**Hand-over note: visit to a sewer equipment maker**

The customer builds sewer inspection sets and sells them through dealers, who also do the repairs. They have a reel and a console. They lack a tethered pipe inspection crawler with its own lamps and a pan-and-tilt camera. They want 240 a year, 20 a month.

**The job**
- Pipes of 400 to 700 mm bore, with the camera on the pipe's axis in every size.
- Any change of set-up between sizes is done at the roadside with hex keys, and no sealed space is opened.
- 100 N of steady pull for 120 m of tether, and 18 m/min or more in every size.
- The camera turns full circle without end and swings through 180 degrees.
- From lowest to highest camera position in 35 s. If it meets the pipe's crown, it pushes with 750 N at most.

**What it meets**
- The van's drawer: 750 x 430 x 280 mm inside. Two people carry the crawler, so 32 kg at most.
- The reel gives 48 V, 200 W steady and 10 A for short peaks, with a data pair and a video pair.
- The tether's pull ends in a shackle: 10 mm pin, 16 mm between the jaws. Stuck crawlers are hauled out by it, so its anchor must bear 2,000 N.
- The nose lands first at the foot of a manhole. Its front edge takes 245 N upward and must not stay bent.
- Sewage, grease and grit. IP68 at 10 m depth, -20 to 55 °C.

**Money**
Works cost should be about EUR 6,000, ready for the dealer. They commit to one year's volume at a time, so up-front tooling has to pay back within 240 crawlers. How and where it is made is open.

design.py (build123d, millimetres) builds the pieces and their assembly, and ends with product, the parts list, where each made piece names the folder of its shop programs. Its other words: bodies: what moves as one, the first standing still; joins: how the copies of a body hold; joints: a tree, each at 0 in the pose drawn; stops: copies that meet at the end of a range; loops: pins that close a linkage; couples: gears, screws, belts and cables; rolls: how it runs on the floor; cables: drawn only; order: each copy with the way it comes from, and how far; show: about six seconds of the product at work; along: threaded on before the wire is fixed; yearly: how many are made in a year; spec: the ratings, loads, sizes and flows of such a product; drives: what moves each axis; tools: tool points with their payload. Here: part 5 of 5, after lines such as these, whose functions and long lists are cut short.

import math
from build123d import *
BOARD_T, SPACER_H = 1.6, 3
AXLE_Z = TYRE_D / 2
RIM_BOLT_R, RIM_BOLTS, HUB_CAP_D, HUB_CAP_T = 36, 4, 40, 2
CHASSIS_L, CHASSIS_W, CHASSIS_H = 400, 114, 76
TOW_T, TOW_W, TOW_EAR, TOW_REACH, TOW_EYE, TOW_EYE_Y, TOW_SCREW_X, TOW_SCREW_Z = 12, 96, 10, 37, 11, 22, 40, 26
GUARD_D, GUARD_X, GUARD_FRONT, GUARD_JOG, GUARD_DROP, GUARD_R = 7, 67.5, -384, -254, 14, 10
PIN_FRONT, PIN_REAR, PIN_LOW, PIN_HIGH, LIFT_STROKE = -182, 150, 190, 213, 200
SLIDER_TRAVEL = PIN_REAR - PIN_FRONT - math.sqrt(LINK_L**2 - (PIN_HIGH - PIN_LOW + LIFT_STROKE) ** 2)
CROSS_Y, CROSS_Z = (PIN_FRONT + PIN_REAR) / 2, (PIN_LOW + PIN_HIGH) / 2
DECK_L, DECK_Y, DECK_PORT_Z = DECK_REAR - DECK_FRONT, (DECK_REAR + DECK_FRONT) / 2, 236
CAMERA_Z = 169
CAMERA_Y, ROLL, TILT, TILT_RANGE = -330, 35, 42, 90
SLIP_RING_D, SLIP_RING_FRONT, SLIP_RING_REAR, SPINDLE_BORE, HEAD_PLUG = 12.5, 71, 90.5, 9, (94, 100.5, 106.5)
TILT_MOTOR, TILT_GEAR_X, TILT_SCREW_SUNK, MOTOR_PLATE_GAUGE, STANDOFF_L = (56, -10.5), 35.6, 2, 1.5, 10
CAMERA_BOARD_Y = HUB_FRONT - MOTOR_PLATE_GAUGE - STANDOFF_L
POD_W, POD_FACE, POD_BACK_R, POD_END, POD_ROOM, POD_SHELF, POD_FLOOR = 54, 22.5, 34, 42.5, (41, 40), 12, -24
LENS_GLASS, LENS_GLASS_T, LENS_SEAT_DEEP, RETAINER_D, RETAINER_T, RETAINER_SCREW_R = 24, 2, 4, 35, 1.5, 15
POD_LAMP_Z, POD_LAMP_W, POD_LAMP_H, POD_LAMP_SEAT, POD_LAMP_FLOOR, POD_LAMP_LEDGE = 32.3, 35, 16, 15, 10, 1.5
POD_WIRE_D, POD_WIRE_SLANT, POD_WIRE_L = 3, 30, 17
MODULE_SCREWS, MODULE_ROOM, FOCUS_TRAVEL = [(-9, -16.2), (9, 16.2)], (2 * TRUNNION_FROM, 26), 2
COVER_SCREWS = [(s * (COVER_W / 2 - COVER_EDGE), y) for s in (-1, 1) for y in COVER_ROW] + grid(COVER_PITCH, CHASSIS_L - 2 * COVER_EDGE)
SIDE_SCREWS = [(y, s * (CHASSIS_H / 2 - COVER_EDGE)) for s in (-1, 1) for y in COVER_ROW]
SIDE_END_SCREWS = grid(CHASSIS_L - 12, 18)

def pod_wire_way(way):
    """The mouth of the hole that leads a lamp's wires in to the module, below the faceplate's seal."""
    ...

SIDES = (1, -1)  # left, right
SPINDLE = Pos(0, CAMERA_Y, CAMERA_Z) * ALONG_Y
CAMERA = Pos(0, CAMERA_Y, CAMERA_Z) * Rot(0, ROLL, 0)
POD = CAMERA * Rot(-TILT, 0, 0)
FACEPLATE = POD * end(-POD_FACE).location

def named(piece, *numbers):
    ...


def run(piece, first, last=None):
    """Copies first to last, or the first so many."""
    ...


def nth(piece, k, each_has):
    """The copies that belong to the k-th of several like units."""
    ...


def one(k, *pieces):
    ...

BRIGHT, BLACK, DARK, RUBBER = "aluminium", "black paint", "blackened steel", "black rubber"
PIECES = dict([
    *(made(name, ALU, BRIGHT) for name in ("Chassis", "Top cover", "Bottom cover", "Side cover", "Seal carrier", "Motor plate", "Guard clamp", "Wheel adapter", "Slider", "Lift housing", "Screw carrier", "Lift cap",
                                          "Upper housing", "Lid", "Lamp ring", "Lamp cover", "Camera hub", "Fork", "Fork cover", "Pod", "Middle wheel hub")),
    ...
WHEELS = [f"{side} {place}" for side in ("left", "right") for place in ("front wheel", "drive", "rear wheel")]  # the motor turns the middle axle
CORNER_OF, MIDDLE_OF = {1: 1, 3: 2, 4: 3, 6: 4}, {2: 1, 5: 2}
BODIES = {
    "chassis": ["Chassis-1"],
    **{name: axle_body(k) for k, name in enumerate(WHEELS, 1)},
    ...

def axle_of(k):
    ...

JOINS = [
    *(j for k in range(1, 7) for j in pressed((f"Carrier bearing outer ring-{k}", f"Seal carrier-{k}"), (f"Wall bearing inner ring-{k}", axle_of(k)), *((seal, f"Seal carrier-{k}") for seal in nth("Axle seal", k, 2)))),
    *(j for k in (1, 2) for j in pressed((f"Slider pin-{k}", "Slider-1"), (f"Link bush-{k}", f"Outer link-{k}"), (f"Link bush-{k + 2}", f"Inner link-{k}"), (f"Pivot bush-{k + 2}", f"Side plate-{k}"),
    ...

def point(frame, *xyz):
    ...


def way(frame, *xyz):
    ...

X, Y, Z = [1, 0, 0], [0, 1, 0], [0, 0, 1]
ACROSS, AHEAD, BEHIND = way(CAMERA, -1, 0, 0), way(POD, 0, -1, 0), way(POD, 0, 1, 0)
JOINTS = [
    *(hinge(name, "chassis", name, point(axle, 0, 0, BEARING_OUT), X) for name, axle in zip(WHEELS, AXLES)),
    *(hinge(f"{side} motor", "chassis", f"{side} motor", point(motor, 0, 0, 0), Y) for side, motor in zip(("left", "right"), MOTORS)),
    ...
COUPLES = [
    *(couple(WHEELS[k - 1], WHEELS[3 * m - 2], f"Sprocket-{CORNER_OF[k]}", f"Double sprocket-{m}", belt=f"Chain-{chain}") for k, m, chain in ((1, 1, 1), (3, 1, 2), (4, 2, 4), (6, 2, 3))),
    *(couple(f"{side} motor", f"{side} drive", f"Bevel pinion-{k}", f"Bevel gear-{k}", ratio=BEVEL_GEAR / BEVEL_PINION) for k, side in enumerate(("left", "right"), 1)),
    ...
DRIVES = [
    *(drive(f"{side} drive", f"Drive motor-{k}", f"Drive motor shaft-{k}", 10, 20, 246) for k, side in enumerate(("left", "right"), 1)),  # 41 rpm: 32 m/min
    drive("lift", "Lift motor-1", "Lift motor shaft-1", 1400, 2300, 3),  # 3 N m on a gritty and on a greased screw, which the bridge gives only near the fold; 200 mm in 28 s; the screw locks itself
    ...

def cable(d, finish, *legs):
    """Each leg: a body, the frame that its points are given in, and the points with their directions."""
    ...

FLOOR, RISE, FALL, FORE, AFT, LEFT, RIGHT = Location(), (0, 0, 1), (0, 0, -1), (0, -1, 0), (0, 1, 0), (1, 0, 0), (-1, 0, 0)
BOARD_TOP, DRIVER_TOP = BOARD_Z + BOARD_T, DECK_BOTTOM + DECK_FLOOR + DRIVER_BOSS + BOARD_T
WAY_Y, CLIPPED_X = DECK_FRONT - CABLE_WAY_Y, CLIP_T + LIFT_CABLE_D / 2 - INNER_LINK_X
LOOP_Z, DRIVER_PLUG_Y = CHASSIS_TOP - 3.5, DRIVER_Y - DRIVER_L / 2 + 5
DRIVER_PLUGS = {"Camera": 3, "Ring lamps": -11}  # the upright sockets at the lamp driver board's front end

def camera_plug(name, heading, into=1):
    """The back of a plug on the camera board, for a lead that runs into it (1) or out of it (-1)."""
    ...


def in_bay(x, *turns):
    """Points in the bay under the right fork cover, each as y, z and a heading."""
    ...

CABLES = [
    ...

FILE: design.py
    cable(2.5, RUBBER, ("deck", FLOOR, ((DRIVER_PLUGS["Camera"], DRIVER_PLUG_Y, DRIVER_TOP + 6), AFT), ((3, -150, 242), AFT), ((16, -137, 242), LEFT), ((29, -150, 242), FORE), ((13, -180, 242), (-0.6, -1, -0.1)),
                        ((2.4, -198, DECK_PORT_Z + 1), FORE), ((2.4, WAY_Y + 9, DECK_PORT_Z + 1), FORE), ((2.4, WAY_Y, DECK_PORT_Z - 8), FALL),
                        ((0, WAY_Y, CAMERA_Z + 7.7), FALL), ((0, CAMERA_Y + HEAD_PLUG[2], CAMERA_Z), FORE))),
    cable(2.5, RUBBER, ("deck", SPINDLE, ((0, 0, HEAD_PLUG[0]), FALL), ((0, 0, SLIP_RING_REAR), FALL))),
    cable(1.2, RUBBER, ("camera", CAMERA, ((0, CAMERA_BOARD_Y - BOARD_T, 0), FORE), ((-3.5, 51.5, 2.5), (-0.7, 0, 0.7)), camera_plug("Slip ring", RIGHT))),
    cable(1.2, RUBBER, ("camera", CAMERA, ((6, 95.5, 29), (0.2, -1, 0)), ((7, 86, 30), FORE), ((10, 72, 33), FORE), ((5, 57.5, 34.1), (-0.6, -1, 0)), camera_plug("Roll motor", FALL))),
    cable(1.2, RUBBER, ("camera", CAMERA, ((-3, 51.5, TILT_MOTOR[1]), RIGHT), ((-15, 50.6, -1), (-0.3, 0, 1)), ((-24, 51.3, 8.5), RIGHT), ((-34.8, 52, 8.5), RIGHT),
                        *in_bay(39, (47.5, 8.5, FORE), (38, 8.5, FORE), (31, 1.5, FALL), (38, -5.5, AFT), (47.5, -5.5, AFT), (54.5, 2.3, RISE)),
                        ((-34.8, 54.3, 6.8), LEFT), ((-27, 53, 6.8), (1, -0.4, 0)), ((-17, 50.4, 6.3), LEFT), ((-4, 50.4, 6.5), LEFT), ((8, 52, 2.5), (1, 0.3, -0.3)), camera_plug("Tilt motor", LEFT))),
    cable(1.6, RUBBER, ("camera", CAMERA, camera_plug("Pod", RISE, -1), ((-20.5, 53.3, 3), RISE), ((-27, 53.8, 10.8), RIGHT), ((-31.7, 54.3, 10.8), RIGHT),
                        *in_bay(37, (49, 12, FORE), (24, 13, FORE), (18, 7, FALL), (24, 1, AFT), (56, 0, AFT), (62, -6, FALL), (56, -12, FORE), (22, -12, FORE)), ((-38.6, 5.5, -1), (0, -1, 0.3)), ((-33, 0, 0), LEFT)),
          ("pod", POD, ((-18, 0, 0), LEFT), ((-12.5, -5.5, 0), FORE), ((-12.5, -POD_SHELF, 0), FORE))),
    *(cable(1.2, RUBBER, ("pod", POD * pod_wire_way(s).location, ((0, 0, -POD_WIRE_L - 0.6), RISE), ((0, 0, -1), RISE)), ("pod", POD, ((0, -POD_LAMP_FLOOR - BOARD_T, s * 29), (0, 0.7, s)))) for s in SIDES),
]


# ---------------------------------------------------------------- order of assembly
def put(names, direction=None, travel=30, **how):
    names = [names] if isinstance(names, str) else names
    return {"put": names, **({"from": list(direction), "travel": travel} if direction else {}), **how}


def group(name, *steps):
    return {"group": name, "steps": list(steps)}


def both_sides(piece, each_has=1, first=1, travel=30, frame=FLOOR):
    """The left copies, then the right ones, each from its own side."""
    return [put(run(piece, first + k * each_has, first + (k + 1) * each_has - 1), way(frame, s, 0, 0), travel) for k, s in enumerate(SIDES)]


def bearing_pair(name, k):
    return one(k, f"{name} outer ring", f"{name} inner ring")


def axle_steps(k):
    out, inward = (LEFT, RIGHT) if k <= 3 else (RIGHT, LEFT)
    wheel = f"Double sprocket-{MIDDLE_OF[k]}" if k in MIDDLE_OF else f"Sprocket-{CORNER_OF[k]}"
    return [group(f"axle {k}", put(axle_of(k)), put(f"Key-{k}", RISE), put(wheel, inward, 60), put(bearing_pair("Wall bearing", k), inward, 40)), put(f"@axle {k}", out, 60)]


def bevel_steps(k):
    s = SIDES[k - 1]
    return [put(f"Bevel key-{k}", path=[[0, 0, 3.1], [-s * 2, 0, 0], [0, 0, 60]]), put(f"Bevel gear-{k}", path=[[-s * 19.5, 0, 0], [0, 0, 90]]), put(f"Axle circlip-{k}", path=[[-s * 5, 0, 0], [0, 0, 60]])]


def motor_unit(k):
    s = SIDES[k - 1]
    return [group(f"motor plate {k}", put(f"Motor plate-{k}"), *(put(f"Pinion bearing-{n}", (0, s, 0), 40) for n in (2 * k, 2 * k - 1))),
            group(f"motor {k}", put(one(k, "Drive motor", "Drive motor shaft")), put(f"Motor key-{k}", RISE), put(f"@motor plate {k}", (0, s, 0), 40), put(nth("Motor screw", k, 4), (0, s, 0)),
                  put(f"Thrust washer-{k}", (0, s, 0)), put(f"Bevel pinion-{k}", (0, s, 0))),
            put(f"@motor {k}", path=[[0, -s * 8, 0], [0, 0, -90]]), *both_sides("Motor plate dowel", 2, 4 * k - 3, 50), *both_sides("Motor plate screw", 2, 4 * k - 3, 50)]


def carrier_steps(k):
    out, inward = (LEFT, RIGHT) if k <= 3 else (RIGHT, LEFT)
    return [group(f"carrier {k}", put(f"Seal carrier-{k}"), put(bearing_pair("Carrier bearing", k), inward), *(put(seal, out) for seal in nth("Axle seal", k, 2)), put(f"Carrier O-ring-{k}", inward)),
            put(f"@carrier {k}", out, 110), put(nth("Carrier screw", k, 4), out),
            group(f"sleeve {k}", put(f"Seal sleeve-{k}"), put(f"Sleeve O-ring-{k}", out, 10)), put(f"@sleeve {k}", out, 50)]


def solid_wheel(kind, k, out):
    name = f"{kind.lower()} wheel {k}"
    return [group(name, put(f"{kind} wheel hub-{k}"), put(f"{kind} wheel tyre-{k}", out, 40)), put(f"@{name}", out, 90)]


def wheel_steps(k):
    out, inward = (LEFT, RIGHT) if k <= 3 else (RIGHT, LEFT)
    c = CORNER_OF.get(k)
    small = [put(f"Key-{6 + k}", RISE, 10), *(solid_wheel("Inner", c, out) if c else solid_wheel("Middle", MIDDLE_OF[k], out)), put(f"Wheel cap-{k}", out, 50), put(f"Wheel screw-{k}", out, 60)]
    if not c:
        return small
    return [*small, put(f"Wheel adapter-{c}", out, 40), put(nth("Adapter screw", c, RIM_BOLTS), out, 60),
            group(f"wheel {c}", put(f"Inner rim-{c}"), put(one(c, "Tyre", "Inner tube"), out, 80), put(f"Outer rim-{c}", out, 70), put(nth("Rim screw", c, RIM_BOLTS), inward, 40), put(f"Hub cap-{c}", out, 50)),
            put(f"@wheel {c}", out, 90), put(nth("Rim bolt", c, RIM_BOLTS), out, 60)]

LIFT_DRIVE = [
    group("lead screw", put("Lead screw-1"), put("Screw sleeve O-ring-1", AFT, 50), put("Screw sleeve-1", AFT, 50), *(put(bearing_pair("Screw bearing", k), AFT, 40) for k in (1, 2)), put("Bearing nut-1", AFT), put("Cross pin-1", LEFT)),
    group("screw carrier", put("Screw carrier-1"), put("@lead screw", AFT, 220), put("Bearing circlip-1", AFT, 40), *(put(seal, FORE, 180) for seal in run("Screw seal", 2)), put("Screw carrier O-ring-1", AFT)),
    group("lift motor", put(one(1, "Lift motor", "Lift motor shaft")), put("Coupling-1", FORE), put("Shaft set screw-1", RISE)),
    group("lift cap", put("Lift cap-1"), put("Lift cap O-ring-1", FORE)),
    group("lead nut", put("Lead nut-1"), put("Thread wiper-1", FORE), put("Thread wiper-2", AFT)),
    group("slider", put("Slider-1"), put("Slider magnet-1", FALL), put("Slider magnet-2", RISE), put("@lead nut", FORE), put(run("Lead nut screw", 2), FORE)),
    group("lift drive", put("Lift housing-1"), put("@lift motor", AFT, 160), put(run("Lift drive screw", 4), FORE, 40), put("@screw carrier", FORE), put(run("Lift drive screw", 5, 8), FORE, 60),
          put("@lift cap", AFT), put(run("Cover screw", 2 * len(COVER_SCREWS) + 1, 2 * len(COVER_SCREWS) + 4), AFT), put(["Lift housing O-ring-1", *run("Cover dowel", 3, 4)], FALL),
          put("Top cover-1", FALL), put(run("Lift housing screw", 4) + ["Grommet-1"], FALL), put(["Cable gland-1", "Fuse hatch plug-1"], RISE, 40)),
]
SCISSOR = [
    *(step for k, (name, inward) in enumerate((("Left rail-1", RIGHT), ("Right rail-1", LEFT)), 1) for step in (
        group(f"rail {k}", put(name), put(named("Pivot bush", k) + named("Roller", k), inward)), put(f"@rail {k}", RISE, 60), put(nth("Rail screw", k, 4), RISE, 60),
        group(f"outer link {k}", put(f"Outer link-{k}"), put(f"Link bush-{k}", inward)),
        group(f"link pair {k}", put(f"Inner link-{k}"), put(f"Link bush-{k + 2}", inward), put(f"@outer link {k}", [-v for v in inward]), put(f"Short pivot screw-{k + 2}", [-v for v in inward]), put(f"Pivot nut with thread lock-{k}", inward),
              *(put(run(piece, 2), inward) for piece in ("Cable clip", "Clip washer", "Clip screw") if k == 2)),
        put(f"@link pair {k}", RISE, 60), put(f"Slider pin-{k}", [-v for v in inward], 50))),
    put("Long tie rod-1", AFT, 60), *both_sides("Long pivot screw"), put(["Long tie rod-2", "Short tie rod-1"], RISE),
]
DECK_UNIT = [
    *(group(f"window {k}", put(f"Lamp window-{k}"), put(f"Window O-ring-{k}", AFT)) for k in range(1, 7)),
    group("lamp cover", put("Lamp cover-1"), *(put(f"@window {k}", AFT) for k in range(1, 7))),
    group("lamp ring", put("Lamp ring-1"), put("Fill valve-2", FALL, 50), put("Lamp board-1", FORE), put(run("Small board screw", 5, 8), FORE), put("Channel O-ring-1", FORE), put("@lamp cover", FORE),
          put(run("Lamp cover screw", 9), FORE), put(["Lamp ring O-ring-1", *run("Lamp ring dowel", 2)], AFT)),
    *(group(f"side plate {k}", put(f"Side plate-{k}"), put(named("Pivot bush", k + 2) + named("Link bush", k + 4), inward)) for k, inward in ((1, RIGHT), (2, LEFT))),
]
POD_UNIT = group("pod", put("Pod-1"), put(one(1, "Camera module", "Focus lens"), AHEAD, 60), put(run("Small board screw", 9, 10), AHEAD), put(run("Pod lamp board", 2), AHEAD), put(run("Pod window", 2), AHEAD))
CAMERA_LEFT, CAMERA_RIGHT, CAMERA_UP = way(CAMERA, 1, 0, 0), ACROSS, way(CAMERA, 0, 0, 1)
CAMERA_UNIT = [
    POD_UNIT,
    *(group(f"trunnion {k}", put(name), put(f"Trunnion O-ring-{k}", inward)) for k, name, inward in ((1, "Gear trunnion-1", CAMERA_RIGHT), (2, "Wire trunnion-1", CAMERA_LEFT))),
    *(group(f"cartridge {k}", put(f"Tilt cartridge-{k}"), *(put(seal, out) for seal in nth("Tilt seal", k, 2)), put(bearing_pair("Tilt bearing", k), out), put(f"Cartridge O-ring-{k}", inward))
      for k, out, inward in ((1, CAMERA_LEFT, CAMERA_RIGHT), (2, CAMERA_RIGHT, CAMERA_LEFT))),
    group("tilt clutch", put("@trunnion 1"), *(put(name, CAMERA_LEFT) for name in one(1, "Tilt gear", "Tilt clutch spring", "Tilt circlip"))),
    group("roll clutch", put("Clutch hub-1"), *(put(name, FORE) for name in ("Home magnet-1", "Roll gear-1", *run("Roll clutch spring", 2), "Clutch plate-1"))),
    group("faceplate", put("Faceplate-1"), *(put(name, BEHIND) for name in (*one(1, "Lens window", "Lens O-ring", "Lens retainer"), run("Retainer screw", 4)))),
    group("hub", put("Camera hub-1"), put(bearing_pair("Roll bearing", 1), FORE), put("Bearing spacer-1", AFT), put(bearing_pair("Roll bearing", 2), AFT), *(put(seal, AFT) for seal in run("Roll seal", 2)), put("Spindle-1", AFT, 60), put("Spindle O-ring-1", AFT),
          put(one(1, "Slip ring stator", "Slip ring rotor"), FORE, 40), put(one(1, "Head plug", "Head socket"), AFT), put("Head desiccant-1", FORE, 40),
          group("roll motor", put(one(1, "Camera motor", "Camera motor shaft")), put("Roll motor plate-1", FORE), put(run("Roll motor screw", 2), FORE), put("Pinion-1", FORE)),
          put("@roll motor", FORE, 50), put(run("Standoff", 3), FORE), put("@roll clutch", FORE),
          put(run("Roll gear screw", 3), FORE), put("Camera board-1", FORE), put(run("Camera board screw", 3), FORE)),
    group("camera", put("Fork-1"), put(run("Hub dowel", 2), AFT), put(run("Idler pin", 2), CAMERA_LEFT),
          put(one(2, "Camera motor", "Camera motor shaft"), path=[way(CAMERA, -11, 0, 0), [0, 50, 0]]), put(run("Tilt motor screw", 2), CAMERA_LEFT), put("Pinion-2", CAMERA_LEFT),
          put("@pod", FORE, 90), put("@cartridge 1", CAMERA_LEFT), put("@cartridge 2", CAMERA_RIGHT), put("@tilt clutch", CAMERA_LEFT), put("@trunnion 2", CAMERA_RIGHT), put("Stop pin-1", CAMERA_RIGHT),
          put(run("Trunnion set screw", 2), AHEAD, 50),
          put("Face O-ring-1", AHEAD, 50), put("@faceplate", AHEAD, 50), put(run("Faceplate screw", 4), AHEAD), put("Idler-1", CAMERA_LEFT), put("Idler-2", CAMERA_LEFT),
          put("Hub gasket-1", AFT), put("@hub", AFT, 50), put(run("Hub screw", 6), AFT),  # the leads' slack is drawn out through the port as the hub closes
          *both_sides("Fork O-ring", frame=CAMERA), *both_sides("Fork cover", frame=CAMERA), *both_sides("Fork cover screw", 6, frame=CAMERA), put("Camera fill valve-1", [-v for v in CAMERA_UP])),
]
ORDER = [
    put("Chassis-1"), *both_sides("Side dowel", 2), *(step for k in range(1, 7) for step in axle_steps(k)), *bevel_steps(1), *bevel_steps(2), *motor_unit(1), *motor_unit(2),
    *both_sides("Chain shoe", 2), *both_sides("Shoe washer", 4), *both_sides("Shoe screw", 4), put(run("Chain", 4), in_place="wound"),
    *both_sides("Side O-ring", travel=110), *both_sides("Side cover", travel=110), *both_sides("Side cover screw", len(SIDE_SCREWS + SIDE_END_SCREWS)), *(step for k in range(1, 7) for step in carrier_steps(k)),
    put(one(1, "Tether socket", "Fill valve"), AFT), put(one(1, "Cable trough", "Brake resistor"), RISE), put(run("Trough screw", 3), RISE), put(run("Board spacer", 8), RISE), put(["Control board-1", "Motor board-1"], RISE), put(run("Board screw", 8), RISE),
    put("Cover O-ring-2", FALL), group("bottom cover", put("Bottom cover-1"), put("Desiccant-1", RISE)), put("@bottom cover", FALL), put(nth("Cover screw", 2, len(COVER_SCREWS)), FALL),
    *LIFT_DRIVE, put(["Cover O-ring-1", *run("Cover dowel", 2)], RISE), put("@lift drive", RISE), put(run("Cover screw", len(COVER_SCREWS)), RISE, 60), put("@slider", FORE, 40), *SCISSOR, *DECK_UNIT, *CAMERA_UNIT,
    group("deck", put("Upper housing-1"), put("@lamp ring", FORE), put(run("Lamp ring screw", 2), AFT, 240), put(one(1, "Long cable gland", "Blanking plug"), AFT), put(["Lamp driver board-1", "Desiccant-2"], RISE),
          put(run("Small board screw", 4), RISE), put("@camera", FORE), put(run("Spindle screw", 4), AFT), put("Lid O-ring-1", RISE), put("Lid-1", RISE), put(run("Lid screw", 8), RISE),
          *both_sides("Ear dowel"), put("@side plate 1", LEFT), put("@side plate 2", RIGHT), *both_sides("Side plate screw with thread lock", 4), *both_sides("Ear screw with thread lock", 2),
          put("Cowl-1", RISE, 40), *both_sides("Cowl screw with thread lock", 2)),
    put("@deck", RISE, 140), *both_sides("Long pivot screw", first=3), *both_sides("Short pivot screw"), *both_sides("Hook spacer", 2), *both_sides("Hook"),
    put(run("Hook nut", 4), AFT, 400), *both_sides("Hook screw", 2),
    *both_sides("Guard clamp"), *both_sides("Clamp screw", 2), put("Guard-1", FORE, 40), put(named("Clamp set screw", 1, 4), RISE, 10), put(named("Clamp set screw", 2, 3), FALL, 10),
    put("Tow bracket-1", AFT, 50), put(run("Tow screw", 2), AFT, 50), *(step for k in (2, 5, 1, 3, 4, 6) for step in wheel_steps(k)),
]

product = {
    "name": "Pipe inspection camera crawler",
    "yearly": 240,  # 20 sets a month
    "pieces": PIECES, "bodies": BODIES, "joins": JOINS, "joints": JOINTS, "couples": COUPLES, "drives": DRIVES, "cables": CABLES, "order": ORDER,
    "loops": [{"between": ["outer links", "inner links"], "at": [0, CROSS_Y, CROSS_Z], "axis": X},
              {"type": "slot", "between": ["deck", "outer links"], "at": [0, PIN_FRONT, PIN_HIGH], "axis": X, "along": Y}],
    "stops": [{"joint": "lift", "at": 0, "between": ["Long tie rod-2", "Slider-1"]}, {"joint": "lift", "at": round(SLIDER_TRAVEL, 2), "between": ["Roller-1", "Left rail-1"]}],
    "rolls": {"along": list(FORE), "wheels": [[WHEELS[k - 1], f"Tyre-{c}"] for k, c in CORNER_OF.items()], "driven_by": WHEELS[0]},  # each side has its own motor, and it steers by skidding
    "tools": [{"on": "Lens window-1", "at": point(FACEPLATE, 0, 0, LENS_SEAT_DEEP), "payload_kg": 0}],
    "spec": {"grams": 25000,
             "size": [382, None, 252], "volts": 48, "watts": 200, "ip": 68, "celsius": [-20, 55], "use": "outdoor, wet",
             "loads": [{"on": "Tow bracket-1", "newtons": 2000, "way": Y, "at": [0, CHASSIS_L / 2 + TOW_EYE_Y + TOW_EYE / 2, AXLE_Z + TOW_SCREW_Z]},
                       {"on": "Guard-1", "newtons": 245, "way": Z, "at": [0, GUARD_FRONT, AXLE_Z - GUARD_DROP]}]},  # the nose lands at the foot of a manhole
    "show": [{"move": {"camera roll": -ROLL, "camera tilt": -TILT}, "seconds": 1}, {"light": True, "seconds": 0.3},
             {"move": {"left drive": 180, "right drive": 180}, "seconds": 1.5},
             {"move": {"lift": round(SLIDER_TRAVEL, 2)}, "seconds": 1.5},
             {"move": {"camera tilt": 35, "focus": FOCUS_TRAVEL}, "seconds": 0.8}, {"move": {"camera roll": 360 - ROLL}, "seconds": 1.8},
             {"move": {"lift": 0, "camera tilt": 0, "focus": 0, "camera roll": 360}, "seconds": 1.3}, {"move": {"left drive": 0, "right drive": 0}, "seconds": 1.2}],
}
